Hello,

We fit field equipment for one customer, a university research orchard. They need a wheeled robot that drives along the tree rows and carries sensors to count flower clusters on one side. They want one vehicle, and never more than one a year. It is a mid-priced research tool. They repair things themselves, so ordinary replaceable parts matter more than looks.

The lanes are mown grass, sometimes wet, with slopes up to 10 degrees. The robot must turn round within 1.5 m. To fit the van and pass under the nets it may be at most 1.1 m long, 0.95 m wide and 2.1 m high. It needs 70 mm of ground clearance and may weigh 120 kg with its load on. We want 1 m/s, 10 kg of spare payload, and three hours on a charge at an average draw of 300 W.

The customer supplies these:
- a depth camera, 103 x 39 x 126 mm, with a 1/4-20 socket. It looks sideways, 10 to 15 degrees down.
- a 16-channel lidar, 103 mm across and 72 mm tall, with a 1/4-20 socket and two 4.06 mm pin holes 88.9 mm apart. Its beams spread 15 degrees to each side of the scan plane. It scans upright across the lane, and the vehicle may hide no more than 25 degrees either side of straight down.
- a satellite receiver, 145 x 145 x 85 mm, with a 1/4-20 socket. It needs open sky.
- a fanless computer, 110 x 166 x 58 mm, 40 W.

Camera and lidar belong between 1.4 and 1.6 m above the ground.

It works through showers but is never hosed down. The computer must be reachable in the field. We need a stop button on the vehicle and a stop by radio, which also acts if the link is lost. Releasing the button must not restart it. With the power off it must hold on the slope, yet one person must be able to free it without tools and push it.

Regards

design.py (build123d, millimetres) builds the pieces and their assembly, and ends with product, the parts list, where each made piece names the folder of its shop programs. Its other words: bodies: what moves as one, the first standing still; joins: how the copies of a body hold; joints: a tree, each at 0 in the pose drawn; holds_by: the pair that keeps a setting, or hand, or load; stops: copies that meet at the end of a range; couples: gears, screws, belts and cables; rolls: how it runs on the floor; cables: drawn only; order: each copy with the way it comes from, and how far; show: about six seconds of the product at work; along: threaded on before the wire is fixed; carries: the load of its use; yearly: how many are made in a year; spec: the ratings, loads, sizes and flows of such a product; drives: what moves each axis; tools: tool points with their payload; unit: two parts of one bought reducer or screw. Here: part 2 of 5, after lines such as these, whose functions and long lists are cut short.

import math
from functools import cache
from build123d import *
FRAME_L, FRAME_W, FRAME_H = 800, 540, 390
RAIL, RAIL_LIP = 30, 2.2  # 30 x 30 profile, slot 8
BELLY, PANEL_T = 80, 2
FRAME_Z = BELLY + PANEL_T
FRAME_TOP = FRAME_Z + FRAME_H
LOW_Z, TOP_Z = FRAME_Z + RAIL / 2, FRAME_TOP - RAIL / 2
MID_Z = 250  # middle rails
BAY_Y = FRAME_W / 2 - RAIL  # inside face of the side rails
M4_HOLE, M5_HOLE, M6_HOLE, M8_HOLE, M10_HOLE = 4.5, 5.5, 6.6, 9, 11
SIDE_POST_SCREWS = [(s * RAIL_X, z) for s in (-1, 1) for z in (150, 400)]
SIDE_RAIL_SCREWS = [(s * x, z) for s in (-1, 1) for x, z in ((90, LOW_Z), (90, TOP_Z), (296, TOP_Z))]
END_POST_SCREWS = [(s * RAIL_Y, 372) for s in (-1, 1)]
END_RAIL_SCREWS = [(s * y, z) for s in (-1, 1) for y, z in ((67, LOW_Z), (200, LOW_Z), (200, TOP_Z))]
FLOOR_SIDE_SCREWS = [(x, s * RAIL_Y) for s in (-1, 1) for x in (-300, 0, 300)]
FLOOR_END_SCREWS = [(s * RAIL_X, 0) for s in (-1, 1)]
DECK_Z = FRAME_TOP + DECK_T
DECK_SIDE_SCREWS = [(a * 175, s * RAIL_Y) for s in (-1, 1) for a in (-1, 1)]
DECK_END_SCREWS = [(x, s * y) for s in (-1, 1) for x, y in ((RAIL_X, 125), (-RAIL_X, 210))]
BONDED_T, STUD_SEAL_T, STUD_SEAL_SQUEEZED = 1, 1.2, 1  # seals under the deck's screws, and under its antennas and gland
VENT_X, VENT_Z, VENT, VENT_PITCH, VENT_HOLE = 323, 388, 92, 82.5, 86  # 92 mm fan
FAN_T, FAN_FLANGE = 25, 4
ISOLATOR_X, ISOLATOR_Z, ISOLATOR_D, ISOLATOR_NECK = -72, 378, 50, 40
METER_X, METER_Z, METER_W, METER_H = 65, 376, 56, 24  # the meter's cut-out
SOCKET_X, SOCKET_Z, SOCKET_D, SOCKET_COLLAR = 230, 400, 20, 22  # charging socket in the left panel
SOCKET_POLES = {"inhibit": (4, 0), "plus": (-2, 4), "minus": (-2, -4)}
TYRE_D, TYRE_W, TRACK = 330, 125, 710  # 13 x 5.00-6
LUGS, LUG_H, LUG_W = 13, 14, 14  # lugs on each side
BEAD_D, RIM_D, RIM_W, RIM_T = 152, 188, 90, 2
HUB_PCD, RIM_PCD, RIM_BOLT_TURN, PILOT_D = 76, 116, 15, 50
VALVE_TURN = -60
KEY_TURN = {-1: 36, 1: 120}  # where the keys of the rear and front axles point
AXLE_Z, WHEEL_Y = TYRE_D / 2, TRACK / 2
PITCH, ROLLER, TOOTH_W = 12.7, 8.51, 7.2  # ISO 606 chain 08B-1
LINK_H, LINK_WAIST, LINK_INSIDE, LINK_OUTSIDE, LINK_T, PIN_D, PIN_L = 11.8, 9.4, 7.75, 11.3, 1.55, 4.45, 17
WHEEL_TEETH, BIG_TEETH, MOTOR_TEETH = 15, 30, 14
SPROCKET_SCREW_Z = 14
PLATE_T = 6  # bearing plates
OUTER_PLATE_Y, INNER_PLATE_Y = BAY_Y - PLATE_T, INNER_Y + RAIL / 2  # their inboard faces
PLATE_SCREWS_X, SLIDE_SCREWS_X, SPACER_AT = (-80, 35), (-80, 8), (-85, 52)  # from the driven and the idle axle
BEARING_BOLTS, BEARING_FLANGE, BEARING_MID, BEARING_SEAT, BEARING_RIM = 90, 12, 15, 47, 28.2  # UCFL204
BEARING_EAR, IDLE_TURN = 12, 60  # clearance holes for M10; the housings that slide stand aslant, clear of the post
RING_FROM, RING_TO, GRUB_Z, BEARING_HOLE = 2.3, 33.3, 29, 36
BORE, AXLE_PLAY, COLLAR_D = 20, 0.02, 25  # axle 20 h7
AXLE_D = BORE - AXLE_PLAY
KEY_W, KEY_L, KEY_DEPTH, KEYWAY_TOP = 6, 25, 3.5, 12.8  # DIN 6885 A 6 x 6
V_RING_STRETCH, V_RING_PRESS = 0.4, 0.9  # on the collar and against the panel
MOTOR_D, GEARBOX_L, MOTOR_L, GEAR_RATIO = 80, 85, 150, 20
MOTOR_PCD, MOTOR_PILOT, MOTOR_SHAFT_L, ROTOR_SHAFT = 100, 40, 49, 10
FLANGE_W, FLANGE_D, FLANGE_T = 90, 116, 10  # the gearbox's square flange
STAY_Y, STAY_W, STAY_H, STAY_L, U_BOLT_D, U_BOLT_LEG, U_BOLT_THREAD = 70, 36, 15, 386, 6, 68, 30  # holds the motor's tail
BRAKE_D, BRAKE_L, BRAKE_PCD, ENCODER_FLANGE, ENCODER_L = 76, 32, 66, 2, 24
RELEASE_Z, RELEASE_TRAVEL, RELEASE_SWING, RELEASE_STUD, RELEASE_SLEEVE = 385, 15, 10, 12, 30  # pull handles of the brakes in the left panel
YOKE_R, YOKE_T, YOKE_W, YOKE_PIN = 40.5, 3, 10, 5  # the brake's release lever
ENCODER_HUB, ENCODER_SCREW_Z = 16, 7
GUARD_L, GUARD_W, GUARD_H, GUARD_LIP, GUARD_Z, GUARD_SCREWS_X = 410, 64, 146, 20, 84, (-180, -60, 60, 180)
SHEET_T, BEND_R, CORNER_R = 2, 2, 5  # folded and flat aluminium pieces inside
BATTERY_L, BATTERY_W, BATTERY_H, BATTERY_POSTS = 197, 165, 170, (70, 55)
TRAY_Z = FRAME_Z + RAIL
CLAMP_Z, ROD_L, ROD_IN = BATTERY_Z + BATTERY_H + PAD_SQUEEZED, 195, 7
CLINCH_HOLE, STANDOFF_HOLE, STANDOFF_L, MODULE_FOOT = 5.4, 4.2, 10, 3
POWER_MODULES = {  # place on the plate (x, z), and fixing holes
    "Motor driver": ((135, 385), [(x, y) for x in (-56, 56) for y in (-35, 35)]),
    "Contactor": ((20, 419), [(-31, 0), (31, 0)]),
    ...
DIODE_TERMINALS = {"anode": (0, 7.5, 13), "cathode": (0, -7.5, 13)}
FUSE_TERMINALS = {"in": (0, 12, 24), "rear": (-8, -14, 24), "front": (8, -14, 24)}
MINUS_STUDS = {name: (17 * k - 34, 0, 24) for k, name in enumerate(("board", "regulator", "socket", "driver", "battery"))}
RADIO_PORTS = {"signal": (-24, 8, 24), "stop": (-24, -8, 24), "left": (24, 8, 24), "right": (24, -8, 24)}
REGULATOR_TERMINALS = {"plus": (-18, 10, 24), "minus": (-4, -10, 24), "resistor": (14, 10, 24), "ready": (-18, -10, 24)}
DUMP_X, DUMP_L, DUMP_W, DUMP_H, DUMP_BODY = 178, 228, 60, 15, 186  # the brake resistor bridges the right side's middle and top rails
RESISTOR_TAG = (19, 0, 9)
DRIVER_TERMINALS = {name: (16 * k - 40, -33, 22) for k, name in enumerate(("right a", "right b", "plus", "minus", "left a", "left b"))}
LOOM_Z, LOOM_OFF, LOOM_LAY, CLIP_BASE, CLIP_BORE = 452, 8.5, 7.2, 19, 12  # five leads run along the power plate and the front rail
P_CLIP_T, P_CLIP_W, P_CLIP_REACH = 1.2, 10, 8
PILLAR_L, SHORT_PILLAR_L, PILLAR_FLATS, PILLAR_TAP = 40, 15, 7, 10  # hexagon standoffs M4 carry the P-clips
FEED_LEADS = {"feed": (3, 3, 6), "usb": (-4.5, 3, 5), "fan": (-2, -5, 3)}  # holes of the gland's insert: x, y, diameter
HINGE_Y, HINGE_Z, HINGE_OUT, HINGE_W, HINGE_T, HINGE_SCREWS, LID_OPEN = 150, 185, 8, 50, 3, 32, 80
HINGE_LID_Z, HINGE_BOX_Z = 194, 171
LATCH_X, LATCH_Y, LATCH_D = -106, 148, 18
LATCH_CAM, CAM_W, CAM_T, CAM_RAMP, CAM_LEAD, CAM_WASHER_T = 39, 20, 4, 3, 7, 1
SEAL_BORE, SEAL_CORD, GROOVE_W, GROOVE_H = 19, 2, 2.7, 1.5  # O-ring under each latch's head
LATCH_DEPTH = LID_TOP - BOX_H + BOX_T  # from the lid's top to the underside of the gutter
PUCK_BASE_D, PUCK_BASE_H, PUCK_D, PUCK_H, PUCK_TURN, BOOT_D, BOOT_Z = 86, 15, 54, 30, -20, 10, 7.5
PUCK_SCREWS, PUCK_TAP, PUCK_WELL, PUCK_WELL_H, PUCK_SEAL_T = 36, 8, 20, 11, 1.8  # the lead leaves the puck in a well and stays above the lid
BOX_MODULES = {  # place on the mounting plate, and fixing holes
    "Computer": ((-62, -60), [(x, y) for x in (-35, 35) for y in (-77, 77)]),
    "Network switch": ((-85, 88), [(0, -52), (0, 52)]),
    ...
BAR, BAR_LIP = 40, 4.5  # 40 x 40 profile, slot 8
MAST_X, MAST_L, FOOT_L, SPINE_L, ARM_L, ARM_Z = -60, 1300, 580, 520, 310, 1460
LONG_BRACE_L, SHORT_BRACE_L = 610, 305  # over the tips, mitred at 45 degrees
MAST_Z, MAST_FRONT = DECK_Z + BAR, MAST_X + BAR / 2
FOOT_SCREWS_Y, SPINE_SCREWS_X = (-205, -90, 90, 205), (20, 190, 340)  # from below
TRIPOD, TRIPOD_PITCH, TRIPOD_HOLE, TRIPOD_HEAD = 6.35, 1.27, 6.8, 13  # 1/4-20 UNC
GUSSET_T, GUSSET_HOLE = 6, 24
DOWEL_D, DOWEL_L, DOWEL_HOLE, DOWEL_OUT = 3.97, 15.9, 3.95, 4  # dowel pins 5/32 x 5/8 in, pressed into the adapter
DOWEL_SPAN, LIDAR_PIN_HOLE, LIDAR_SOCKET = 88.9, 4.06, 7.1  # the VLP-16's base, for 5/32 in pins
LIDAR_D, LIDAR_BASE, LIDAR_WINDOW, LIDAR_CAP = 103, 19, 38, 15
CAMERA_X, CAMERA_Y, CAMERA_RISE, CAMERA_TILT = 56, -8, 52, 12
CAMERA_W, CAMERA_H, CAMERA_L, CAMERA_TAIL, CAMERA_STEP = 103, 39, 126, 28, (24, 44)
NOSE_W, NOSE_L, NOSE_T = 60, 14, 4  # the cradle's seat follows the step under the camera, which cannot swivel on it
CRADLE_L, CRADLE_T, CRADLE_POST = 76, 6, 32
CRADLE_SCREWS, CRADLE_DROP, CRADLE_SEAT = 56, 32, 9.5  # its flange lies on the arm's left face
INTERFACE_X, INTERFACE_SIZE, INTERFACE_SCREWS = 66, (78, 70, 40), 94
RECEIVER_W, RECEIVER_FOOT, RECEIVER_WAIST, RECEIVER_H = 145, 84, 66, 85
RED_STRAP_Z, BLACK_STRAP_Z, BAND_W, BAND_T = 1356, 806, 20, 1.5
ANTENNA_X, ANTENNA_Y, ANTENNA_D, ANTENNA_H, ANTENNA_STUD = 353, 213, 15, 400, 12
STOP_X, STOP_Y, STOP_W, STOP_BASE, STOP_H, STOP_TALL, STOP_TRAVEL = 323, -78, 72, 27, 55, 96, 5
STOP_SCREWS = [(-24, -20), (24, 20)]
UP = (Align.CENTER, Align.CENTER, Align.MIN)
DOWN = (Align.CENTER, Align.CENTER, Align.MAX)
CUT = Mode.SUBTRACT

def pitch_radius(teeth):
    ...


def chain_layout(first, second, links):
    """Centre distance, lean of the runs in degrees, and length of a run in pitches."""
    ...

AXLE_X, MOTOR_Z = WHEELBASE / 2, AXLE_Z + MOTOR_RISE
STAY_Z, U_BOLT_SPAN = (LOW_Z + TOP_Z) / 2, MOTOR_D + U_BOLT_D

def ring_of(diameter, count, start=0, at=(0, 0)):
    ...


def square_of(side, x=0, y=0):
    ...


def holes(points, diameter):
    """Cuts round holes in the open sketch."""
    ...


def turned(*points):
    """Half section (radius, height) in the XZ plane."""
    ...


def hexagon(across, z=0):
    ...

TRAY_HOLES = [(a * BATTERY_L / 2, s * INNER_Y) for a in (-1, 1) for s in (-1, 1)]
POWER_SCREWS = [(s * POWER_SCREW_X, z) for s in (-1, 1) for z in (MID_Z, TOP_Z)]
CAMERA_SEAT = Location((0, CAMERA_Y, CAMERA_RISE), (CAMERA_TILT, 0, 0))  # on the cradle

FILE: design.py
def make_camera_cradle():
    (low, high), drop = (y - CAMERA_L / 2 for y in CAMERA_STEP), CAMERA_H - CAMERA_TAIL
    tip = (high - NOSE_L, -drop * NOSE_L / (high - low))
    with BuildPart() as nose:
        with BuildSketch(Plane.YZ):
            Polygon((0, 0), (high, 0), tip, (tip[0], tip[1] - NOSE_T), (0, tip[1] - NOSE_T), align=None)
        extrude(amount=NOSE_W / 2, both=True)
    with BuildPart() as cradle:
        with BuildSketch():
            with Locations((0, CRADLE_T / 2)):
                RectangleRounded(CRADLE_L, BAR + CRADLE_T, 5)
        extrude(amount=CRADLE_T)
        with BuildSketch(Plane.XZ.offset(-BAR / 2)):
            with Locations((0, CRADLE_T)):
                RectangleRounded(CRADLE_L, CRADLE_DROP + CRADLE_T, 2, align=(Align.CENTER, Align.MAX))
            holes([(x, -BAR / 2) for x, _ in ring_of(CRADLE_SCREWS, 2)], M6_HOLE)
        extrude(amount=-CRADLE_T)
        with BuildSketch():
            RectangleRounded(CRADLE_POST, BAR, 5)
        extrude(amount=CAMERA_RISE + CRADLE_T * 2)
        with Locations(CAMERA_SEAT):
            Box(2 * BAR, 2 * BAR, BAR, align=UP, mode=CUT)
            add(nose.part)
            Cylinder(TRIPOD_HOLE / 2, CRADLE_SEAT, align=DOWN, mode=CUT)
            with Locations((0, 0, -CRADLE_SEAT)):
                Cylinder(TRIPOD_HEAD / 2, 2 * CAMERA_RISE, align=DOWN, mode=CUT)
    return cradle.part


# ================================================================ bought: wheel 13 x 5.00-6, about z
def tyre_section(crown, shoulder, wide, bead):
    """Outline from one bead round sidewall, crown and sidewall to the other."""
    waist, foot = ((BEAD_D + TYRE_D) / 4, wide), (bead[0] + 14, bead[1])
    other = lambda point: (point[0], -point[1])
    with BuildSketch(Plane.XZ) as section:
        with BuildLine():
            Polyline(other(foot), other(bead), bead, foot)
            ThreePointArc(foot, waist, shoulder)
            ThreePointArc(shoulder, (crown, 0), other(shoulder))
            ThreePointArc(other(shoulder), other(waist), other(foot))
        make_face()
    return section.sketch


def make_tyre():  # tyre and inner tube are one piece here
    crown, bead = TYRE_D / 2 - LUG_H, (BEAD_D / 2, RIM_W / 2)
    with BuildPart() as lug:
        with BuildSketch(Plane.YZ.offset(crown - 32)):
            with BuildLine():
                ThreePointArc((30, -8), (-4, 24), (-26, 66))
                Line((-26, 66), (-26 + LUG_W + 4, 66))
                ThreePointArc((-26 + LUG_W + 4, 66), (-4 + LUG_W, 31), (30 + LUG_W - 4, 1))
                Line((30 + LUG_W - 4, 1), (30, -8))
            make_face()
        extrude(amount=56)
        with BuildSketch(Plane.XZ):
            with BuildLine():
                Polyline((crown - 17, 61), (crown - 17, 48), (crown - 5, 0), (crown - 5, -20), (TYRE_D / 2 - 1.8, -20))
                tread = ThreePointArc((TYRE_D / 2 - 1.8, -20), (TYRE_D / 2, 0), (TYRE_D / 2 - 9, 44))
                TangentArc((TYRE_D / 2 - 9, 44), (crown - 17, 61), tangent=tread % 1)
            make_face()
        revolve(axis=Axis.Z, mode=Mode.INTERSECT)
    with BuildPart() as tyre:
        revolve(tyre_section(crown, (crown - 12, 52), TYRE_W / 2, bead), axis=Axis.Z)
        sides = (lug.part, lug.part.mirror(Plane.XY))
        add([sides[k % 2].rotate(Axis.Z, 180 * k / LUGS, transform=True) for k in range(2 * LUGS)])
        revolve(tyre_section(crown - 7, (crown - 18, 47), TYRE_W / 2 - 6, (bead[0] + 2, bead[1] - 6)), axis=Axis.Z, mode=CUT)  # air in the inner tube
    return tyre.part


def make_rim():  # its two pressed halves and the tube's valve are one piece here
    seat, flange, edge, t = BEAD_D / 2, RIM_W / 2, RIM_D / 2, RIM_T
    with BuildPart() as rim:
        with BuildSketch(Plane.XZ) as half:
            Polygon((PILOT_D / 2, 0), (seat - 7, 0), (seat, 12), (seat, flange), (edge - 4, flange), (edge, flange + 7), (edge - t, flange + 8),
                    (edge - 5, flange + t), (seat - t, flange + t), (seat - t, 12.6), (seat - 8, t), (PILOT_D / 2, t), align=None)
            fillet([v for v in half.vertices() if abs(v.X - (seat - t)) < 0.01], 3)
            mirror(about=Plane.XZ)
        revolve(axis=Axis.Z)
        with Locations(*ring_of(HUB_PCD, 4)):
            Cylinder(M8_HOLE / 2, 2 * t, mode=CUT)
        with Locations(*ring_of(RIM_PCD, 6, RIM_BOLT_TURN)):
            Cylinder(4.1, 2 * t, mode=CUT)
        with Locations(Rot(0, 0, VALVE_TURN) * Location((seat - 1, 0, -24), (0, -120, 0))):
            Cylinder(3.5, 18, align=UP)  # valve, outboard
    return rim.part


def make_rim_bolt():  # M8 through both halves; bolt and nut are one piece here
    with BuildPart() as bolt:
        extrude(hexagon(13, RIM_T), amount=5.3)
        extrude(hexagon(13, -RIM_T), amount=-6.8)
        with Locations((0, 0, RIM_T)):
            Cylinder(4, 14, align=DOWN)
    return bolt.part


# ================================================================ bought: drive parts
def make_bearing_housing():
    with BuildPart() as housing:
        with BuildSketch():
            Circle(30)
            with Locations(*ring_of(BEARING_BOLTS, 2)):
                Circle(11.5)
            Polygon((-12.3, 27.3), (-49.7, 10.5), (-49.7, -10.5), (-12.3, -27.3), (12.3, -27.3), (49.7, -10.5), (49.7, 10.5), (12.3, 27.3), align=None)
            holes(ring_of(BEARING_BOLTS, 2), BEARING_EAR)
        extrude(amount=BEARING_FLANGE)
        with Locations((0, 0, BEARING_FLANGE)):
            Cone(28, 27.5, 13.5, align=UP)
        with Locations(Location((0, 0, 19), (-90, 0, 0))):
            Cylinder(3, 36, align=UP)  # grease nipple
        Cylinder(BEARING_SEAT / 2 - 2, 30, align=UP, mode=CUT)
        with Locations((0, 0, BEARING_MID)):
            Cylinder(BEARING_SEAT / 2, 17, mode=CUT)
    return housing.part


def make_bearing_outer_ring():
    with BuildPart() as ring:
        with Locations((0, 0, BEARING_MID)):
            Cylinder(BEARING_SEAT / 2, 17)
            Cylinder(BEARING_RIM / 2 + 0.05, 17, mode=CUT)
    return ring.part


def radial(turn, radius, z):
    """A place on a round face, with z pointing outward."""
    return Rot(0, 0, turn) * Location((radius, 0, z), (0, 90, 0))


GRUB_TURNS = (120, 240)


def make_bearing_inner_ring():
    with BuildPart() as ring:
        with Locations((0, 0, RING_FROM)):
            Cylinder(BEARING_RIM / 2, RING_TO - RING_FROM, align=UP)
            Cylinder(BORE / 2, RING_TO - RING_FROM, align=UP, mode=CUT)
        with Locations(*[radial(a, 0, GRUB_Z) for a in GRUB_TURNS]):
            Cylinder(3, BEARING_RIM, align=UP, mode=CUT)
    return ring.part


SPROCKETS = {WHEEL_TEETH: (45, 28), BIG_TEETH: (56, 30), MOTOR_TEETH: (42, 28)}  # hub diameter, length


def sprocket(teeth):
    """The teeth lie about z = 0, the hub points up; a gap and the keyway point along x."""
    (hub, length), r, seat = SPROCKETS[teeth], pitch_radius(teeth), ROLLER / 2 + 0.1
    with BuildPart() as part:
        with BuildSketch():
            Circle(r + 2.6)
            with PolarLocations(r, teeth):
                Circle(seat, mode=CUT)
                Polygon((-seat / 2, -seat * 0.86), (4, -7.3), (4, 7.3), (-seat / 2, seat * 0.86), align=None, mode=CUT)
        extrude(amount=TOOTH_W / 2, both=True)
        Cylinder(hub / 2, length - TOOTH_W / 2, align=UP)
        Cylinder(BORE / 2, 2 * length, mode=CUT)
        Box(KEYWAY_TOP, KEY_W, 2 * length, align=(Align.MIN, Align.CENTER, Align.CENTER), mode=CUT)
        with Locations(radial(0, 0, SPROCKET_SCREW_Z)):
            Cylinder(3, hub, align=UP, mode=CUT)
    return part.part


def chain(first, second, links, phase):
    """A closed chain round a sprocket at the origin and one on +x."""
    centres, lean, run = chain_layout(first, second, links)
    wrap, r1, r2 = second * (0.5 - lean / 180), pitch_radius(first), pitch_radius(second)
    on = lambda x, r, angle: Vector(x, 0) + Vector(r, 0).rotate(Axis.Z, angle)
    pins = []
    for s in (k + phase for k in range(links)):
        if s < run:
            pins.append(on(0, r1, 90 - lean) + on(0, s * PITCH, -lean))
        elif s < run + wrap:
            pins.append(on(centres, r2, 90 - lean - (s - run) * 360 / second))
        elif s < 2 * run + wrap:
            pins.append(on(centres, r2, lean - 90) - on(0, (s - run - wrap) * PITCH, lean))
        else:
            pins.append(on(0, r1, lean - 90 - (s - 2 * run - wrap) * 360 / first))
    with BuildSketch() as plate:
        SlotCenterToCenter(PITCH, LINK_H)
        holes(ring_of(LINK_WAIST + PITCH, 2, 90), PITCH)
    with BuildPart() as inner:
        extrude(plate.sketch, amount=LINK_OUTSIDE / 2, both=True)
        Box(3 * PITCH, 2 * LINK_H, LINK_INSIDE, mode=CUT)
        with Locations(*ring_of(PITCH, 2)):
            Cylinder(ROLLER / 2, LINK_INSIDE)
            Cylinder(PIN_D / 2, PIN_L)
    with BuildPart() as outer:
        extrude(plate.sketch, amount=LINK_OUTSIDE / 2 + 0.1 + LINK_T, both=True)
        Box(3 * PITCH, 2 * LINK_H, LINK_OUTSIDE + 0.2, mode=CUT)
    places = [Location((p + q) / 2, (0, 0, math.degrees(math.atan2(q.Y - p.Y, q.X - p.X)))) for p, q in zip(pins, pins[1:] + pins[:1])]
    with BuildPart() as loop:
        add([(outer if k % 2 else inner).part.moved(place) for k, place in enumerate(places)])
    return loop.part


def make_gearbox_housing():  # its face lies on z = 0, the shaft points up
    with BuildPart() as housing:
        Cylinder(MOTOR_D / 2, GEARBOX_L, align=DOWN)
        chamfer(housing.edges().filter_by(GeomType.CIRCLE), 1)
        with BuildSketch():
            Rectangle(FLANGE_W, FLANGE_W, rotation=45)
            Circle(FLANGE_D / 2, mode=Mode.INTERSECT)
            holes(ring_of(MOTOR_PCD, 4), 6)  # M6
        extrude(amount=-FLANGE_T)
        Cylinder(MOTOR_PILOT / 2, 3, align=UP)
        Cylinder(12.55, GEARBOX_L, mode=CUT)
        with Locations((0, 0, -30)):
            Cylinder(32, GEARBOX_L, align=DOWN, mode=CUT)
    return housing.part


def make_gearbox_output():
    with BuildPart() as shaft:
        revolve(turned((0, -GEARBOX_L + 10), (31, -GEARBOX_L + 10), (31, -30.1), (12.5, -30.1), (12.5, 3), (AXLE_D / 2, 3), (AXLE_D / 2, MOTOR_SHAFT_L - 1), (AXLE_D / 2 - 1, MOTOR_SHAFT_L), (0, MOTOR_SHAFT_L)), axis=Axis.Z)
        with Locations((0, 0, -GEARBOX_L)):
            Cylinder(ROTOR_SHAFT / 2 + 0.5, 32, align=UP, mode=CUT)  # room of the sun wheel
        with BuildSketch(Plane.YZ.offset(BORE / 2 - KEY_DEPTH)):  # the key comes fitted
            with Locations((0, MOTOR_SHAFT_L - KEY_L / 2 - 3)):
                SlotOverall(KEY_L, KEY_W, rotation=90)
        extrude(amount=KEY_W)
    return shaft.part


MOTOR_END = GEARBOX_L + MOTOR_L
BRAKE_SCREWS = ring_of(BRAKE_PCD, 3, 30)  # clear of the release lever's pivots
MOTOR_LEADS = [(-MOTOR_D / 2 - 8, s * 7, 18 - MOTOR_END) for s in (-1, 1)]


def make_motor_stator():
    with BuildPart() as stator:
        with Locations((0, 0, -GEARBOX_L)):
            Cylinder(MOTOR_D / 2, MOTOR_L, align=DOWN)
        with Locations((-MOTOR_D / 2, 0, MOTOR_LEADS[0][2])):
            Box(16, 30, 22)  # terminal box
        with Locations((0, 0, -GEARBOX_L - 10)):
            Cylinder(28.5, MOTOR_L - 22, align=DOWN, mode=CUT)
        Cylinder(ROTOR_SHAFT / 2 + 0.03, MOTOR_END, align=DOWN, mode=CUT)
        with Locations(*[(x, -y, -MOTOR_END) for x, y in BRAKE_SCREWS]):
            Cylinder(2, 9, align=UP, mode=CUT)
    return stator.part


def make_motor_rotor():
    with BuildPart() as rotor:
        with Locations((0, 0, 20 - GEARBOX_L)):
            Cylinder(ROTOR_SHAFT / 2, 20 + MOTOR_L + BRAKE_L + ENCODER_L - 5, align=DOWN)
        with Locations((0, 0, -GEARBOX_L - 10.1)):
            Cylinder(8, MOTOR_L - 22.2, align=DOWN)
        with Locations((0, 0, -GEARBOX_L - 18)):
            Cylinder(28, MOTOR_L - 60, align=DOWN)  # armature
            Cylinder(14, MOTOR_L - 36, align=DOWN)  # commutator
        with Locations((ROTOR_SHAFT / 2, 0, -MOTOR_END - 7)):
            Box(2.4, 3, 10)  # the key comes fitted
    return rotor.part


def make_brake_body():
    with BuildPart() as body:
        with Locations((0, 0, 5.5)):
            Cylinder(BRAKE_D / 2, BRAKE_L - 5.5, align=UP)
        with Locations(*[radial(a, BRAKE_D / 2 - 4, BRAKE_L / 2) for a in (0, 180)]):
            Cylinder(YOKE_PIN / 2 + 0.05, 4, align=UP, mode=CUT)
        with Locations(*BRAKE_SCREWS):
            Cylinder(3.5, 6, align=UP)
            Cylinder(2.15, BRAKE_L, align=UP, mode=CUT)
        Cylinder(9.5, BRAKE_L, align=UP, mode=CUT)
    return body.part


def make_brake_lever():  # tilted either way it lifts the brake and opens its switch; the brake's springs bring it back
    eye = RELEASE_Z - MOTOR_Z
    with BuildPart() as lever:
        with BuildSketch(Plane.XY.offset(BRAKE_L / 2)):
            Circle(YOKE_R + YOKE_T)
            Circle(YOKE_R, mode=CUT)
            with Locations((0, -YOKE_W / 2)):
                Rectangle(2 * BRAKE_D, BRAKE_D, align=(Align.CENTER, Align.MAX), mode=CUT)
        extrude(amount=YOKE_W / 2, both=True)
        with Locations(*[radial(a, BRAKE_D / 2 - 3.9, BRAKE_L / 2) for a in (0, 180)]):
            Cylinder(YOKE_PIN / 2, 8, align=UP)
        with Locations(radial(90, YOKE_R + 1, BRAKE_L / 2)):
            Cylinder(3, eye + 4 - YOKE_R, align=UP)
        with Locations((0, eye, BRAKE_L / 2)):
            Cylinder(1.1, YOKE_W, mode=CUT)  # for the wire and its nipple
    return lever.part


def make_release_sleeve():
    with BuildPart() as sleeve:
        extrude(hexagon(19), amount=4)
        Cylinder(RELEASE_STUD / 2, RELEASE_SLEEVE, align=DOWN)
        Cylinder(3.05, 2 * RELEASE_SLEEVE, mode=CUT)
    return sleeve.part


def make_release_handle():
    with BuildPart() as handle:
        with BuildSketch(Plane.XY.offset(18)):
            SlotOverall(50, 14)
        extrude(amount=10)
        fillet(handle.edges().group_by(Axis.Z)[-1], 3)
        with Locations((0, 0, 4)):
            Cylinder(6, 14, align=UP)
            Cylinder(3, 4 + RELEASE_SLEEVE + RELEASE_TRAVEL, align=DOWN)
        with Locations((0, 0, -RELEASE_SLEEVE - RELEASE_TRAVEL)):
            Cylinder(4.5, 6, align=DOWN)  # wire clamp, and end of the stroke
    return handle.part


def make_u_bolt():  # bent about z, its legs along x
    with BuildPart() as bolt:
        with BuildSketch(Plane.YZ):
            with Locations((U_BOLT_SPAN / 2, 0)):
                Circle(U_BOLT_D / 2)
        revolve(axis=Axis.Z, revolution_arc=180)
        with Locations(*[Location((x, y, 0), (0, 90, 0)) for x, y in ring_of(U_BOLT_SPAN, 2, 90)]):
            Cylinder(U_BOLT_D / 2, U_BOLT_LEG, align=UP)
    return bolt.part


def make_brake_disc():
    with BuildPart() as disc:
        with Locations((0, 0, 0.1)):
            Cylinder(28.5, 5.3, align=UP)
            Cylinder(9, 14, align=UP)
        Cylinder(ROTOR_SHAFT / 2, BRAKE_L, mode=CUT)
        with Locations((ROTOR_SHAFT / 2, 0, 0)):
            Box(2.8, 3, BRAKE_L, mode=CUT)
    return disc.part


def make_encoder_housing():
    with BuildPart() as housing:
        with BuildSketch():
            Circle(BRAKE_D / 2)
            holes(BRAKE_SCREWS, M4_HOLE)
        extrude(amount=ENCODER_FLANGE)
        Cylinder(22, ENCODER_L, align=UP)
        with Locations((-24, 0, 15)):
            Box(10, 14, 8)  # socket
        with Locations((0, 0, ENCODER_FLANGE)):
            Cylinder(18, ENCODER_L - 4, align=UP, mode=CUT)
        Cylinder(ENCODER_HUB / 2 + 0.1, ENCODER_FLANGE, align=UP, mode=CUT)
        with Locations(radial(90, 0, ENCODER_SCREW_Z)):
            Cylinder(2, BRAKE_D, align=UP, mode=CUT)  # way of the set screw
    return housing.part


def make_encoder_disc():
    with BuildPart() as disc:
        Cylinder(ENCODER_HUB / 2, 16, align=UP)
        with Locations((0, 0, 12)):
            Cylinder(17, 1)
        Cylinder(ROTOR_SHAFT / 2 + 0.01, 16, align=UP, mode=CUT)
        with Locations(radial(90, 0, ENCODER_SCREW_Z)):
            Cylinder(1.5, ENCODER_HUB, align=UP, mode=CUT)  # M3
    return disc.part


def make_v_ring():
    with BuildPart() as ring:
        r = COLLAR_D / 2 - V_RING_STRETCH
        revolve(turned((r, 2.2), (r + 1.2, 2.2), (r + 3.6, -V_RING_PRESS), (r + 4.6, -V_RING_PRESS), (r + 2.2, 3), (r + 4.4, 3), (r + 4, 6), (r, 6)), axis=Axis.Z)
    return ring.part


def make_key():
    with BuildPart() as key:
        with BuildSketch():
            SlotOverall(KEY_L, KEY_W)
        extrude(amount=KEY_W)
    return key.part


# ================================================================ bought: electrics
def module(name, foot, body):
    """A module's flange with its fixing holes, and its case."""
    with BuildPart() as part:
        with BuildSketch():
            RectangleRounded(*foot, 3)
            holes({**POWER_MODULES, **BOX_MODULES}[name][1], M4_HOLE)
        extrude(amount=MODULE_FOOT)
        with BuildSketch():
            RectangleRounded(*body[:2], 2)
        extrude(amount=body[2])
    return part.part


def make_battery():
    with BuildPart() as battery:
        with BuildSketch():
            RectangleRounded(BATTERY_L, BATTERY_W, 6)
        extrude(amount=BATTERY_H)
        chamfer(battery.edges().group_by(Axis.Z)[0], 2)
        with Locations(*[(s * BATTERY_POSTS[0], BATTERY_POSTS[1], BATTERY_H) for s in (-1, 1)]):
            Cylinder(10, 10, align=UP)  # M8 posts under their boots
    return battery.part


def make_motor_driver():
    with BuildPart() as driver:
        add(module("Motor driver", (124, 90), (100, 90, 14)))
        with Locations(*[(x, 10, 14) for x in range(-45, 46, 10)]):
            Box(3, 56, 22, align=UP)  # fins
        with Locations(*[(x, y, 14) for x, y, _ in DRIVER_TERMINALS.values()], (0, 42, 14)):
            Box(13, 6, 8, align=UP)
    return driver.part


def make_contactor():
    with BuildPart() as contactor:
        add(module("Contactor", (76, 40), (46, 40, 46)))
        with Locations((-12, 6, 46), (12, 6, 46)):
            Cylinder(6, 10, align=UP)
        with Locations((0, -13, 46)):
            Box(14, 7, 6, align=UP)  # plug of the coil and the auxiliary contact
    return contactor.part


def make_radio_receiver():
    with BuildPart() as radio:
        add(module("Radio receiver", (90, 32), (66, 32, 18)))
        with Locations(RADIO_PORTS["left"], RADIO_PORTS["right"]):
            Cylinder(3.5, 6, align=DOWN)  # SMA
        with Locations(RADIO_PORTS["signal"], RADIO_PORTS["stop"]):
            Box(13, 9, 6, align=DOWN)
    return radio.part


def make_main_fuse():
    with BuildPart() as fuse:
        add(module("Main fuse", (102, 26), (76, 26, 20)))
        with Locations((-26, 0, 20), (26, 0, 20)):
            Cylinder(7, 10, align=UP)
        with Locations((0, 0, 20)):
            Box(30, 16, 8, align=UP)
    return fuse.part

def make_fuse_block():
    with BuildPart() as block:
        add(module("Board fuse", (34, 60), (34, 38, 18)))
        with Locations(FUSE_TERMINALS["in"]):
            Cylinder(6, 6, align=DOWN)  # M5 stud under its boot
        with Locations(FUSE_TERMINALS["rear"], FUSE_TERMINALS["front"]):
            Box(8, 7, 6, align=DOWN)
            with Locations((0, 12)):
                Box(4, 11, 6, align=DOWN)  # blade fuse
    return block.part


def make_minus_bar():
    with BuildPart() as bar:
        add(module("Minus bar", (108, 22), (84, 22, 14)))
        with Locations(*MINUS_STUDS.values()):
            Cylinder(6, 10, align=DOWN)
    return bar.part


def make_diode_module():
    with BuildPart() as diode:
        add(module("Diode module", (38, 25), (22, 25, 9)))
        with Locations(*DIODE_TERMINALS.values()):
            Cylinder(4, 4, align=DOWN)
    return diode.part


def make_shunt_regulator():
    with BuildPart() as regulator:
        add(module("Shunt regulator", (76, 40), (52, 40, 16)))
        with Locations(*REGULATOR_TERMINALS.values()):
            Box(12, 12, 8, align=DOWN)
    return regulator.part


def make_brake_resistor():  # along y, with a tab at each end
    with BuildPart() as resistor:
        with BuildSketch():
            RectangleRounded(DUMP_W, DUMP_L, 3)
            with Locations(*ring_of(TOP_Z - MID_Z, 2, 90)):
                SlotOverall(8, M5_HOLE, rotation=90, mode=CUT)
        extrude(amount=SHEET_T)
        Box(DUMP_W, DUMP_BODY, DUMP_H, align=UP)
        with Locations(*[(x, 0, DUMP_H) for x in range(-24, 25, 8)]):
            Box(4, DUMP_BODY, 2, align=DOWN, mode=CUT)  # between the ribs
    return resistor.part


def make_precharge_resistor():
    with BuildPart() as resistor:
        add(module("Precharge resistor", (28, 28), (28, 12, 14)))
        with Locations((0, 0, RESISTOR_TAG[2] - 1)):
            Box(2 * RESISTOR_TAG[0] + 6, 3, 2)  # tags
    return resistor.part


COMPUTER_PORTS = {name: (55, y, 36) for name, y in (("body", -55), ("inertial", -38), ("puck", -21), ("receiver", -4), ("power", 15), ("camera", 35), ("network", 55))}
SWITCH_PORTS = {name: (32, y, 14) for name, y in (("computer", -28), ("lidar", 0), ("power", 28))}


def make_computer():
    with BuildPart() as computer:
        add(module("Computer", (110, 166), (110, 140, 48)))
        with Locations(*[(0, y, 48) for y in range(-63, 64, 14)]):
            Box(104, 4, 10, align=UP)  # fins
        with Locations(*COMPUTER_PORTS.values()):
            Box(4, 13, 8, mode=CUT)
    return computer.part


def make_network_switch():
    with BuildPart() as switch:
        add(module("Network switch", (64, 116), (64, 90, 27)))
        with Locations(*SWITCH_PORTS.values()):
            Box(4, 14, 12, mode=CUT)
    return switch.part


def make_inertial_unit():
    with BuildPart() as unit:
        add(module("Inertial unit", (40, 66), (40, 40, 20)))
        with Locations((0, 0, 20)):
            Cylinder(5, 4, align=UP)
    return unit.part


def make_terminal_strip():
    with BuildPart() as strip:
        add(module("Terminal strip", (22, 86), (22, 60, 14)))
        with Locations(*[(0, y, 14) for y in (-22, -7, 7, 22)]):
            Box(16, 11, 6, align=UP)
    return strip.part


def make_converter():
    with BuildPart() as converter:
        add(module("Converter 12 V", (46, 76), (46, 50, 20)))
        with Locations(*[(0, y, 20) for y in (-8, 0, 8)]):
            Box(42, 3, 5, align=UP)
        with Locations((0, -18, 20), (0, 18, 20)):
            Box(16, 8, 6, align=UP)  # in and out
    return converter.part


def make_fan_frame():
    with BuildPart() as frame:
        with BuildSketch(Plane.XY, Plane.XY.offset(FAN_T - FAN_FLANGE)):
            RectangleRounded(VENT, VENT, 4)
        extrude(amount=FAN_FLANGE)
        Cylinder(VENT / 2 - 0.2, FAN_T, align=UP)
        with Locations(*square_of(VENT_PITCH)):  # closed corners take through screws
            Cylinder(4, FAN_T, align=UP)
            Cylinder(2.15, FAN_T, align=UP, mode=CUT)
        Cylinder(44, FAN_T, align=UP, mode=CUT)
        with Locations((0, 0, FAN_T)):
            Cylinder(18.5, 3, align=DOWN)
            Cylinder(4, 18, align=DOWN)
            Box(90, 4, 3, align=DOWN)
            Box(4, 90, 3, align=DOWN)
    return frame.part


def make_fan_rotor():
    with BuildPart() as rotor:
        with Locations((0, 0, 1)):
            Cylinder(18.5, 20.8, align=UP)
        with Locations(*[Rot(0, 0, 360 * k / 7) * Location((29, 0, 11), (40, 0, 0)) for k in range(7)]):
            Box(26, 24, 1.2)
        with Locations((0, 0, 6.9)):
            Cylinder(4.04, 18, align=UP, mode=CUT)
    return rotor.part


def make_charging_socket():
    with BuildPart() as socket:
        Cylinder(14, 3, align=UP)
        Cylinder(SOCKET_COLLAR / 2, 11, align=UP)
        Cylinder(SOCKET_D / 2, 18, align=DOWN)
        with Locations(*SOCKET_POLES.values()):
            Cylinder(1.5, 24, align=DOWN)  # solder cups
            Cylinder(1.6, 11, align=UP, mode=CUT)  # the female contacts lie deep in the insulator
    return socket.part


def make_socket_cap():
    with BuildPart() as cap:
        with Locations((0, 0, 3)):
            Cylinder(14, 12, align=UP)
            chamfer(cap.edges().sort_by(Axis.Z)[-1], 1.5)
            Cylinder(SOCKET_COLLAR / 2, 9, align=UP, mode=CUT)  # its rim seals on the socket's flange
    return cap.part


def make_feed_gland():  # its two halves and the slit insert are one piece here
    with BuildPart() as part:
        Cylinder(14, 35, align=UP)
        fillet(part.edges().sort_by(Axis.Z)[-1], 3)
        extrude(hexagon(30), amount=6)
        extrude(hexagon(30, 18), amount=12)  # the cap stands above the mounting plate
        Cylinder(12.5, 11, align=DOWN)
        for x, y, diameter in FEED_LEADS.values():
            with Locations((x, y)):
                Cylinder(diameter / 2, 80, mode=CUT)
    return part.part


def loop_of(bore):
    """The middle of a P-clip's loop, from the seat of its screw."""
    return bore / 2 + P_CLIP_REACH, 0, bore / 2 + P_CLIP_T


def p_clip(bore):  # screwed shut; the leads run along y
    x, _, z = loop_of(bore)
    with BuildPart() as clip:
        with BuildSketch():
            Circle(P_CLIP_W / 2)
            Rectangle(x, P_CLIP_W, align=(Align.MIN, Align.CENTER))
            holes([(0, 0)], M4_HOLE)
        extrude(amount=2 * P_CLIP_T)
        with Locations(Location((x, 0, z), (90, 0, 0))):
            Cylinder(z, P_CLIP_W)
            Cylinder(bore / 2, P_CLIP_W, mode=CUT)
    return clip.part


def pillar(length):
    with BuildPart() as part:
        Cylinder(0.59 * PILLAR_FLATS, length, align=UP)
        chamfer(part.edges().filter_by(GeomType.CIRCLE), 0.08 * PILLAR_FLATS)  # turned ends, which cut the hexagon's corners
        with BuildSketch():
            RegularPolygon(PILLAR_FLATS / 2, 6, major_radius=False, rotation=30)
        extrude(amount=length, mode=Mode.INTERSECT)
        depth = min(PILLAR_TAP, length / 2)
        with Locations((0, 0, 0), (0, 0, length - depth)):
            Cylinder(2, depth, align=UP, mode=CUT)  # M4
    return part.part


def make_cable_clip():
    with BuildPart() as clip:
        with BuildSketch():
            RectangleRounded(CLIP_BASE, CLIP_BASE, 2)
        extrude(amount=2)
        with BuildSketch(Plane.YZ):
            with Locations((0, LOOM_OFF)):
                Circle(CLIP_BORE / 2 + 1.2)
                Circle(CLIP_BORE / 2, mode=CUT)
                Rectangle(2, CLIP_BORE, align=(Align.CENTER, Align.MIN), mode=CUT)
        extrude(amount=4, both=True)
    return clip.part


# ================================================================ bought: what shows outside
def make_isolator_body():
    with BuildPart() as body:
        Cylinder(ISOLATOR_D / 2, 4, align=UP)
        chamfer(body.edges().sort_by(Axis.Z)[-1], 1)
        Cylinder(ISOLATOR_NECK / 2, 36, align=DOWN)
        with Locations((-11, 0, -36), (11, 0, -36)):
            Cylinder(5, 10, align=DOWN)  # studs
        Cylinder(6.05, 20, mode=CUT)
        with Locations((0, 0, -8.4)):
            Cylinder(8.1, 3.2, mode=CUT)  # holds the knob's collar
    return body.part


def make_isolator_knob():
    with BuildPart() as knob:
        with Locations((0, 0, 4.1)):
            Cylinder(ISOLATOR_D / 2 - 4, 3, align=UP)
            Box(9, ISOLATOR_D - 12, 10, align=UP)
            Cylinder(6, 14, align=DOWN)
        with Locations((0, 0, -8.4)):
            Cylinder(8, 3)
        fillet(knob.edges().group_by(Axis.Z)[-1], 2)
    return knob.part


def make_battery_meter():
    with BuildPart() as meter:
        with BuildSketch():
            RectangleRounded(METER_W + 5, METER_H + 5, 1.5)
        extrude(amount=2.5)
        with Locations((0, 0, 2.5)):
            Box(METER_W - 10, METER_H - 8, 1, mode=CUT)  # display
        Box(METER_W - 6, METER_H, 20, align=DOWN)
        with BuildSketch(Plane.XZ):  # a sprung catch at each end
            end = METER_W / 2
            Polygon((end - 3.5, -20), (end, -20), (end, -7), (end + 0.8, -PANEL_T - 0.25), (end, -PANEL_T - 0.25), (end, -0.5), (end - 1.2, -0.5), (end - 1.2, -18), (end - 3.5, -18), align=None)
            mirror(about=Plane.YZ)
        extrude(amount=4, both=True)
    return meter.part


def make_stop_base():
    with BuildPart() as base:
        with BuildSketch():
            RectangleRounded(STOP_W - 2, STOP_W - 2, 5)
        extrude(amount=STOP_BASE)
        with Locations((0, 0, MODULE_FOOT)):
            Box(STOP_W - 10, STOP_W - 10, STOP_BASE, align=UP, mode=CUT)
        with Locations(*STOP_SCREWS):
            Cylinder(M4_HOLE / 2, MODULE_FOOT, align=UP, mode=CUT)
        with Locations(Location((0, 0, STOP_BASE / 2 + 1), (0, -90, 0))):
            Cylinder(8, STOP_W, align=UP, mode=CUT)  # M16 x 1.5
    return base.part


def make_stop_lid():
    with BuildPart() as lid:
        with BuildSketch(Plane.XY.offset(STOP_BASE)):
            RectangleRounded(STOP_W, STOP_W, 6)
        extrude(amount=STOP_H - STOP_BASE)
        fillet(lid.edges().group_by(Axis.Z)[-1], 3)
        with Locations((0, 0, STOP_BASE)):
            Box(STOP_W - 10, STOP_W - 10, STOP_H - STOP_BASE - 3, align=UP, mode=CUT)
        with Locations((0, 0, STOP_H)):
            Cylinder(29, 1, align=UP)  # legend disc
            Cylinder(11, 10, mode=CUT)  # 22 mm mounting hole
            with Locations(*square_of(STOP_W - 16)):
                Cylinder(3, 3, mode=CUT)  # the lid's four captive screws are only their recesses
    return lid.part


def make_stop_collar():
    with BuildPart() as collar:
        with Locations((0, 0, STOP_H + 1)):
            Cylinder(15, 14, align=UP)
            Cylinder(11, 4, align=DOWN)
        with Locations((0, 0, STOP_H - 3)):
            Box(30, 28, 42, align=DOWN)  # contact block
        with Locations((0, 0, STOP_H + 2)):
            Cylinder(9.1, 14, align=UP, mode=CUT)
    return collar.part


def make_stop_head():
    under = STOP_H + 15 + STOP_TRAVEL
    with BuildPart() as head:
        with Locations((0, 0, under)):
            Cylinder(20, STOP_TALL - under, align=UP)
        fillet(head.edges().sort_by(Axis.Z)[-1], 8)
        with Locations((0, 0, under)):
            Cylinder(9, 12, align=DOWN)
    return head.part


def make_antenna():
    with BuildPart() as antenna:
        Cylinder(ANTENNA_D / 2, ANTENNA_H, align=UP)
        fillet(antenna.edges().sort_by(Axis.Z)[-1], 3)
        Cylinder(ANTENNA_D / 2 + 1, 24, align=UP)
        Cylinder(ANTENNA_STUD / 2, 16, align=DOWN)
    return antenna.part


def make_puck():
    with BuildPart() as puck:
        Cone(PUCK_D / 2, PUCK_D / 2 - 3, PUCK_H, align=UP)
        fillet(puck.edges().sort_by(Axis.Z)[-1], 10)
        Cylinder(PUCK_WELL / 2, PUCK_WELL_H, align=UP, mode=CUT)
        with Locations(*ring_of(PUCK_SCREWS, 2, 90)):
            Cylinder(2, PUCK_TAP, align=UP, mode=CUT)  # M4
    return puck.part


def make_puck_boot():
    with BuildPart() as boot:
        revolve(turned((2.1, -8), (BOOT_D / 2 - 0.2, -8), (BOOT_D / 2 + 0.3, -6), (BOOT_D / 2 + 0.3, 0), (6.5, 0), (6.5, 8), (3.5, 20), (2.1, 20)), axis=Axis.Z)
    return boot.part


def o_ring(bore):
    with BuildPart() as seal:
        Torus((bore + SEAL_CORD) / 2, SEAL_CORD / 2)
    return seal.part


def gland(thread, across, height, split=False):
    with BuildPart() as part:
        extrude(hexagon(across), amount=5)
        Cylinder(across * 0.48, height, align=UP)
        fillet(part.edges().sort_by(Axis.Z)[-1], 3)
        extrude(hexagon(across, 7), amount=height / 3)
        Cylinder(thread / 2, 9, align=DOWN)
        Cylinder(3.4, 2 * height, mode=CUT)
        if split:  # the two halves and the slit insert are one piece here
            with Locations((0, 0, height)):
                Box(across, 0.6, 2, mode=CUT)
    return part.part


def lock_nut(thread, across, height):
    with BuildPart() as nut:
        extrude(hexagon(across), amount=height)
        Cylinder(thread / 2, height, align=UP, mode=CUT)
    return nut.part


def hinge_leaf(hole_z, tip_z, knuckles):
    """The pin runs along z, x points away from the wall and y upward."""
    with BuildPart() as leaf:
        with BuildSketch():
            Polygon((-HINGE_OUT, math.copysign(2.5, tip_z)), (HINGE_T - HINGE_OUT, math.copysign(2.5, tip_z)), (HINGE_T - HINGE_OUT, tip_z), (-HINGE_OUT, tip_z), align=None)
        extrude(amount=HINGE_W / 2, both=True, dir=(0, 0, 1))
        for z, length in knuckles:
            with Locations((0, 0, z)):
                Cylinder(4.5, length)
                with Locations((-4, math.copysign(3.25, tip_z), 0)):
                    Box(8, 1.5, length)
        with Locations(*[Location((-HINGE_OUT, hole_z, s * HINGE_SCREWS / 2), (0, 90, 0)) for s in (-1, 1)]):
            Cylinder(M4_HOLE / 2, HINGE_T, align=UP, mode=CUT)
    return leaf.part


def make_hinge_box_leaf():
    with BuildPart() as leaf:
        add(hinge_leaf(HINGE_BOX_Z - HINGE_Z, -22, [(-17.5, 15), (17.5, 15)]))
        Cylinder(2.5, HINGE_W)
    return leaf.part


def make_hinge_lid_leaf():
    with BuildPart() as leaf:
        add(hinge_leaf(HINGE_LID_Z - HINGE_Z, 14.5, [(0, 19.8)]))
        stop = math.acos((HINGE_T - HINGE_OUT + 1.5) / 8)  # the lug meets the other leaf when the lid is open
        with BuildSketch():
            with Locations(Rot(0, 0, LID_OPEN - math.degrees(stop)) * Pos(6, 0)):
                SlotCenterToCenter(4, 3)
        extrude(amount=8, both=True)
        Cylinder(2.53, HINGE_W, mode=CUT)
    return leaf.part


def make_latch_body():
    with BuildPart() as body:
        Cylinder(14, 4, align=UP)
        chamfer(body.edges().sort_by(Axis.Z)[-1], 2)
        Cylinder(LATCH_D / 2, LATCH_DEPTH - 0.2, align=DOWN)
        Cylinder(5.05, 3 * LATCH_DEPTH, mode=CUT)
        Cylinder(7.6, 4, align=UP, mode=CUT)
        with BuildSketch():
            Circle(SEAL_BORE / 2 + GROOVE_W)
            Circle(SEAL_BORE / 2, mode=CUT)
        extrude(amount=GROOVE_H, mode=CUT)
    return body.part


def make_latch_spindle():
    with BuildPart() as spindle:
        with Locations((0, 0, 0.05)):
            Cylinder(7.5, 4, align=UP)
            Cylinder(5, LATCH_DEPTH + 0.05, align=DOWN)
        with Locations((0, 0, 4)):
            Box(2, 16, 4, mode=CUT)  # driver slot
        with Locations((0, 0, -LATCH_DEPTH)):
            Box(7, 7, CAM_T - 0.2, align=DOWN)
            with Locations((0, 0, -CAM_T)):
                Cylinder(2, 12, align=UP, mode=CUT)  # M4
    return spindle.part


def make_latch_cam():
    with BuildPart() as cam:
        with BuildSketch():
            Rectangle(LATCH_CAM, CAM_W, align=(Align.MAX, Align.CENTER))
            Circle(LATCH_CAM, mode=Mode.INTERSECT)
            Circle(CAM_W / 2)
            Rectangle(7.1, 7.1, mode=CUT)
        extrude(amount=-CAM_T)
        with BuildSketch(Plane.YZ.offset(-CAM_W / 2)):  # ramps at both sides and round the tip draw the lid down on its gasket
            Polygon((CAM_W / 2 - CAM_LEAD, 0), (CAM_W / 2, -CAM_RAMP), (CAM_W / 2, 0), align=None)
            mirror(about=Plane.YZ)
        extrude(amount=-LATCH_CAM, mode=CUT)
        revolve(turned((LATCH_CAM - CAM_LEAD, 0), (LATCH_CAM + CAM_LEAD, -2 * CAM_RAMP), (LATCH_CAM + CAM_LEAD, 0)), axis=Axis.Z, mode=CUT)
    return cam.part


def make_gusset():
    """Legs along x and z, from the corner."""
    with BuildPart() as gusset:
        with BuildSketch(Plane.XZ):
            with BuildLine():
                Polyline((GUSSET_T, BAR), (0, BAR), (0, 0), (BAR, 0), (BAR, GUSSET_T))
                RadiusArc((BAR, GUSSET_T), (GUSSET_T, BAR), 2 * BAR)
            make_face()
        extrude(amount=BAR / 2 - 2, both=True)
        with Locations((GUSSET_T, 0, GUSSET_T)):
            Box(BAR, BAR - 12, BAR, align=(Align.MIN, Align.CENTER, Align.MIN), mode=CUT)
        with Locations((GUSSET_HOLE, 0, 0), Location((0, 0, GUSSET_HOLE), (0, 90, 0))):
            Cylinder(M6_HOLE / 2, GUSSET_T, align=UP, mode=CUT)
    return gusset.part


def band(cables):
    with BuildPart() as strap:
        with BuildSketch() as inside:
            with Locations(*square_of(BAR * 0.8)):
                Circle(BAR / 10 + 0.05)
            for x, y, d in cables:
                with Locations((x, y)):
                    Circle(d / 2 + 0.3)
            make_hull()
        extrude(offset(inside.sketch, BAND_T, mode=Mode.PRIVATE), amount=BAND_W / 2, both=True)
        extrude(inside.sketch, amount=BAND_W / 2, both=True, mode=CUT)
    return strap.part


def make_lidar_base():
    with BuildPart() as base:
        Cylinder(LIDAR_D / 2, LIDAR_BASE, align=UP)
        chamfer(base.edges().sort_by(Axis.Z)[0], 1)
        Cylinder(5, LIDAR_BASE + LIDAR_WINDOW, align=UP)  # the rotor's shaft
        with Locations(radial(0, 0, LIDAR_BASE / 2)):
            Cylinder(6, LIDAR_D / 2 + 16, align=UP)  # cable outlet
        Cylinder(TRIPOD / 2, LIDAR_SOCKET, align=UP, mode=CUT)
        with Locations(*ring_of(DOWEL_SPAN, 2, 90)):
            Cylinder(LIDAR_PIN_HOLE / 2, 5.5, align=UP, mode=CUT)
    return base.part


def make_lidar_window():
    with BuildPart() as window:
        with Locations((0, 0, LIDAR_BASE)):
            Cylinder(LIDAR_D / 2 - 0.5, LIDAR_WINDOW, align=UP)
            Cylinder(LIDAR_D / 2 - 3, LIDAR_WINDOW, align=UP, mode=CUT)
    return window.part


def make_lidar_cap():
    with BuildPart() as cap:
        with Locations((0, 0, LIDAR_BASE + LIDAR_WINDOW)):
            Cylinder(LIDAR_D / 2, LIDAR_CAP, align=UP)
        fillet(cap.edges().sort_by(Axis.Z)[-1], 8)
    return cap.part


def make_lidar_rotor():
    with BuildPart() as rotor:
        with Locations((0, 0, LIDAR_BASE + 0.1)):
            Cylinder(44, 4, align=UP)
            Box(56, 58, LIDAR_WINDOW - 0.2, align=UP)
        with Locations(*[Location((28, s * 14, LIDAR_BASE + 21), (0, 90, 0)) for s in (-1, 1)]):
            Cylinder(12, 8, align=UP)  # emitter and receiver lenses
        Cylinder(5.03, LIDAR_BASE + LIDAR_WINDOW, align=UP, mode=CUT)
    return rotor.part


def make_lidar_interface():  # hangs from z = 0
    with BuildPart() as box:
        with BuildSketch():
            RectangleRounded(INTERFACE_SCREWS + 16, BAR, 4)
            holes(ring_of(INTERFACE_SCREWS, 2), M6_HOLE)
        extrude(amount=-PLATE_T)
        with BuildSketch():
            RectangleRounded(*INTERFACE_SIZE[:2], 4)
        extrude(amount=-INTERFACE_SIZE[2])
    return box.part


def make_interface_plug():
    with BuildPart() as plug:
        with BuildSketch():
            RectangleRounded(20, 22, 4)
        extrude(amount=22)
        chamfer(plug.edges().group_by(Axis.Z)[-1], 3)
    return plug.part


def make_camera_body():  # stands on z = 0 and looks along -y
    front = CAMERA_L / 2
    with BuildPart() as body:
        for y, height, radius in ((-front, CAMERA_H, 12), (CAMERA_STEP[0] - front, CAMERA_H, 12), (CAMERA_STEP[1] - front, CAMERA_TAIL, 9), (front, CAMERA_TAIL, 9)):
            with BuildSketch(Plane.XZ.offset(-y)):
                with Locations((0, CAMERA_TAIL - height / 2)):
                    RectangleRounded(CAMERA_W, height, radius)
        loft(ruled=True)
        with BuildSketch(Plane.XZ.offset(front)):
            with Locations((0, CAMERA_TAIL - CAMERA_H / 2)):
                RectangleRounded(CAMERA_W - 4, CAMERA_H - 4, 10)
        extrude(amount=-3, mode=CUT)
        Cylinder(TRIPOD / 2, 9, align=UP, mode=CUT)
    return body.part


def make_camera_face():
    with BuildPart() as face:
        with BuildSketch(Plane.XZ.offset(CAMERA_L / 2 - 3)):
            with Locations((0, CAMERA_TAIL - CAMERA_H / 2)):
                RectangleRounded(CAMERA_W - 4, CAMERA_H - 4, 10)
        extrude(amount=4)
        with Locations(*[Location((x, -CAMERA_L / 2 - 1, CAMERA_TAIL - CAMERA_H / 2), (90, 0, 0)) for x in (-28, 0, 28)]):
            Cylinder(8, 1, mode=CUT)  # depth, colour and emitter windows
    return face.part


RECEIVER_PLUGS = [(-31, 0), (31, -14)]


def make_receiver_body():
    with BuildPart() as body:
        for z, width, radius in ((0, RECEIVER_FOOT, 14), (24, 102, 18), (RECEIVER_WAIST - 6, RECEIVER_W - 3, 24), (RECEIVER_WAIST, RECEIVER_W, 24)):
            with BuildSketch(Plane.XY.offset(z)):
                RectangleRounded(width, width, radius)
        loft(ruled=True)
        with BuildSketch(Plane.XY.offset(RECEIVER_WAIST)):  # corner bumpers
            RectangleRounded(RECEIVER_W, RECEIVER_W, 24)
            RectangleRounded(RECEIVER_W - 8, RECEIVER_W - 8, 20, mode=CUT)
            Rectangle(RECEIVER_W, RECEIVER_W - 56, mode=CUT)
            Rectangle(RECEIVER_W - 56, RECEIVER_W, mode=CUT)
        extrude(amount=7)
        with BuildSketch(Plane((0, -62, 44), x_dir=(1, 0, 0), z_dir=(0, -math.cos(math.radians(29)), -math.sin(math.radians(29))))):
            SlotOverall(58, 17)  # lamp panel
        extrude(amount=1.5, both=True)
        with Locations(Location((0, -46, 13), (110, 0, 0))):
            Cylinder(6, 3, align=UP)  # power button
        with Locations(*RECEIVER_PLUGS):
            Cylinder(7, 20, align=DOWN)
        Cylinder(TRIPOD / 2, 10, align=UP, mode=CUT)
    return body.part


def make_receiver_dome():
    with BuildPart() as dome:
        for z, width, radius in ((RECEIVER_WAIST, RECEIVER_W - 8, 20), (RECEIVER_WAIST + 9, RECEIVER_W - 16, 24), (RECEIVER_H, RECEIVER_W - 64, 30)):
            with BuildSketch(Plane.XY.offset(z)):
                RectangleRounded(width, width, radius)
        loft(ruled=True)
    return dome.part


# ================================================================ fasteners: a head bears on z = 0, a nut stands on it
# A screw without a nylon nut is set with medium threadlocker, which also seals those in the enclosure's walls
def shank(d, length):
    tip = min(0.12 * d, 0.6)
    return (0, -length), (d / 2 - tip, -length), (d / 2, tip - length), (d / 2, 0)


def button_screw(d, length):  # ISO 7380
    head, height, key = {3: (5.7, 1.65, 2), 4: (7.6, 2.2, 2.5), 5: (9.5, 2.75, 3), 6: (10.5, 3.3, 4), 8: (14, 4.4, 5)}[d]
    with BuildPart() as screw:
        with BuildSketch(Plane.XZ):
            with BuildLine():
                Polyline((0.24 * head, height), (0, height), *shank(d, length), (head / 2, 0), (head / 2, 0.15 * height))
                RadiusArc((head / 2, 0.15 * height), (0.24 * head, height), -0.6 * head)
            make_face()
        revolve(axis=Axis.Z)
        extrude(hexagon(key, height), amount=-0.6 * height, mode=CUT)
    return screw.part


def cap_screw(d, length):  # ISO 4762, and 1/4-20 UNC
    head, key = {4: (7, 3), 6: (10, 5), TRIPOD: (9.5, 4.8)}[d]
    with BuildPart() as screw:
        revolve(turned(*shank(d, length), (head / 2, 0), (head / 2, 0.9 * d), (head / 2 - 0.1 * d, d), (0, d)), axis=Axis.Z)
        extrude(hexagon(key, d), amount=-0.55 * d, mode=CUT)
    return screw.part


def sunk_screw(length):  # 1/4-20 UNC, 90 degree head
    with BuildPart() as screw:
        revolve(turned(*shank(TRIPOD, length)[:3], (TRIPOD / 2, (TRIPOD - TRIPOD_HEAD) / 2), (TRIPOD_HEAD / 2 - 0.2, -0.2), (0, -0.2)), axis=Axis.Z)
        extrude(hexagon(4), amount=-2.5, mode=CUT)
    return screw.part


def hex_bolt(d, length):  # ISO 4017
    across, height = {6: (10, 4), 8: (13, 5.3), 10: (16, 6.4)}[d]
    with BuildPart() as bolt:
        revolve(turned(*shank(d, length), (0, 0)), axis=Axis.Z)
        extrude(hexagon(across), amount=height)
    return bolt.part


def flanged_screw(d, length):  # ISO 7380-2
    flange, rim = {4: (9.4, 0.8), 6: (13.6, 1.2)}[d]
    with BuildPart() as screw:
        add(button_screw(d, length))
        Cylinder(flange / 2, rim, align=UP)
    return screw.part


def flange_bolt(length):  # DIN 6921 M8
    with BuildPart() as bolt:
        revolve(turned(*shank(8, length), (9, 0), (9, 1.2), (6, 2.6), (0, 2.6)), axis=Axis.Z)
        extrude(hexagon(13), amount=8.1)
    return bolt.part


def set_screw(d, length):  # ISO 4026
    with BuildPart() as screw:
        revolve(turned(*shank(d, length), (0, 0)), axis=Axis.Z)
        extrude(hexagon(d / 2), amount=-0.39 * length, mode=CUT)
    return screw.part


def make_tie_rod():
    with BuildPart() as rod:
        revolve(turned(*shank(6, ROD_L), (0, 0)), axis=Axis.Z)
    return rod.part


def nylon_nut(d):  # ISO 7040
    across, height, tall = {4: (7, 3.2, 5), 6: (10, 5.2, 7), 8: (13, 6.8, 9.2), 10: (16, 8.4, 11.4)}[d]
    with BuildPart() as nut:
        extrude(hexagon(across), amount=height)
        with Locations((0, 0, height)):
            Cone(0.47 * across, 0.4 * across, tall - height, align=UP)
        Cylinder(d / 2, tall, align=UP, mode=CUT)
    return nut.part


def slot_nut(d, size):  # its shoulders bear under the lips on z = 0; the slot runs along x
    length, thick, bevel, neck, floor = {RAIL: (16, 4.2, 1.8, 1.6, 6.8), BAR: (19, 5, 2.5, 2.2, 7.7)}[size]
    with BuildPart() as nut:
        with BuildSketch(Plane.YZ):
            Polygon((0, 0), (0, -thick), (length / 2 - bevel, -thick), (length / 2, bevel - thick), (length / 2, 0), align=None)
            Rectangle(3.9, neck, align=Align.MIN)
            mirror(about=Plane.YZ)
        extrude(amount=3.9, both=True)
        Cylinder(d / 2, 3 * thick, mode=CUT)
        with BuildSketch(Plane.XZ):  # its leaf spring bears on the slot's floor and keeps it where it is put
            Polygon((3.5, 0.4 - thick), (8, -floor), (10, -floor), (10, 0.4 - floor), (8.2, 0.4 - floor), (3.5, 0.9 - thick), align=None)
        extrude(amount=2.5, both=True)
    return nut.part


def sleeve(bore, outside, length):
    with BuildPart() as part:
        Cylinder(outside / 2, length, align=UP)
        if bore:
            Cylinder(bore / 2, length, align=UP, mode=CUT)
    return part.part


def bonded_seal(d):  # as tightened; steel ring and rubber lip are one piece here
    return sleeve(*{6: (6.7, 11), 8: (8.7, 14)}[d], BONDED_T)


def make_clinch_nut():
    with BuildPart() as nut:
        revolve(turned((2, -0.9), (CLINCH_HOLE / 2, -0.9), (CLINCH_HOLE / 2, 0), (3.95, 0), (3.95, 2), (2, 2)), axis=Axis.Z)
    return nut.part


def make_dowel():
    with BuildPart() as dowel:
        Cylinder(DOWEL_D / 2, DOWEL_L, align=UP)
        chamfer(dowel.edges().filter_by(GeomType.CIRCLE), 0.4)
    return dowel.part


# ================================================================ where each copy goes
X, Y, Z = Vector(1, 0, 0), Vector(0, 1, 0), Vector(0, 0, 1)
BOTH = (-1, 1)
CORNERS = {"left front": (1, 1), "left rear": (-1, 1), "right rear": (-1, -1), "right front": (1, -1)}
DRIVEN = {"left": CORNERS["left front"], "right": CORNERS["right rear"]}
EVERY, IDLE = list(CORNERS.values()), [CORNERS["left rear"], CORNERS["right front"]]
FLIP = Rot(180, 0, 0)


def place(at, z=Z, x=None):
    return Plane(origin=at, x_dir=x or (Y if abs(Vector(z).X) > 0.9 else X), z_dir=z).location


def lifted(places, height):
    return [at * Pos(0, 0, height) for at in places]


def spread(places, points, z=0):
    return [at * Pos(x, y, z) for at in places for x, y in points]


def flipped(places):
    return [at * FLIP for at in places]


def on_axle(corners, y, way=1, turn=None, z=AXLE_Z):
    """On each corner's axle, y from the middle, pointing outward or inward, with x along the key."""
    return [place((sx * AXLE_X, sy * y, z), Y * sy * way, X.rotate(Axis.Y, -(KEY_TURN[sx] if turn is None else turn))) for sx, sy in corners]


def plates(corners, y):
    return [place((sx * AXLE_X, sy * (y + PLATE_T / 2), AXLE_Z), Y * -sx, X * sx) for sx, sy in corners]


def bearings(y):
    return [at for corner in EVERY for at in on_axle([corner], y, -1, corner[0] * IDLE_TURN * (corner in IDLE))]


def between_plates(corners, at):
    return [place((sx * (AXLE_X + at[0]), sy * (INNER_PLATE_Y + PLATE_T), AXLE_Z + at[1]), Y * sy) for sx, sy in corners]


def brace_place(length, way):
    reach = (length - BAR) / math.sqrt(2) / 2
    return place(Vector(MAST_X, 0, MAST_Z + reach) + way * (BAR / 2 + reach), way - Z, way + Z)


# Seats: places on a profile's face, with z outward and x along the slot.
PANEL_SEATS = {
    **{name: [place((x, s * FRAME_W / 2, z), Y * s, along) for points, along in ((SIDE_POST_SCREWS, Z), (SIDE_RAIL_SCREWS, X)) for x, z in points] for name, s in (("right", -1), ("left", 1))},
    "ends": [place((s * FRAME_L / 2, y, z), X * s, along * -math.copysign(1, y)) for s in BOTH for points, along in ((END_POST_SCREWS, Z), (END_RAIL_SCREWS, Y)) for y, z in points],
    "floor": [place((x, y, FRAME_Z), -Z, along) for points, along in ((FLOOR_SIDE_SCREWS, X), (FLOOR_END_SCREWS, Y)) for x, y in points],
    "guards": [place((x, s * BAY_Y, LOW_Z), Y * -s) for s in BOTH for x in GUARD_SCREWS_X],
    "stays": [place((s * (FRAME_L / 2 - RAIL), -s * STAY_Y, z), X * -s) for s in BOTH for z in (LOW_Z, TOP_Z)],
    "power": [place((x, BAY_Y, z), -Y) for x, z in POWER_SCREWS],
    "resistor": [place((DUMP_X, -BAY_Y, z), Y) for z in (MID_Z, TOP_Z)]}
SHEET_SEATS = [at for seats in PANEL_SEATS.values() for at in seats]
PLATE_SEATS = [place((sx * (AXLE_X + x), sy * y, z), Y * sy * way, X * -sx) for sx, sy in EVERY for x in (SLIDE_SCREWS_X if (sx, sy) in IDLE else PLATE_SCREWS_X)
               for y, z, way in ((BAY_Y, LOW_Z, -1), (BAY_Y, MID_Z, -1), (INNER_PLATE_Y, LOW_Z, 1))]
DECK_SEATS = [place((x, y, FRAME_TOP), Z, along) for points, along in ((DECK_SIDE_SCREWS, X), (DECK_END_SCREWS, Y)) for x, y in points]
TRAY_SEATS = [place((x, y, TRAY_Z)) for x, y in TRAY_HOLES]
FOOT_SEATS = [place((MAST_X, y, DECK_Z), -Z, Y) for y in FOOT_SCREWS_Y]
SPINE_SEATS = [place((x, 0, DECK_Z), -Z) for x in SPINE_SCREWS_X]
LONG_BRACE, SHORT_BRACES = brace_place(LONG_BRACE_L, X), [brace_place(SHORT_BRACE_L, Y * s) for s in BOTH]
GUSSETS = [place((MAST_FRONT, 0, ARM_Z + s * BAR / 2), Z * s) for s in BOTH]
CRADLE, INTERFACE = Pos(CAMERA_X, 0, ARM_Z + BAR / 2), Pos(INTERFACE_X, 0, ARM_Z - BAR / 2)
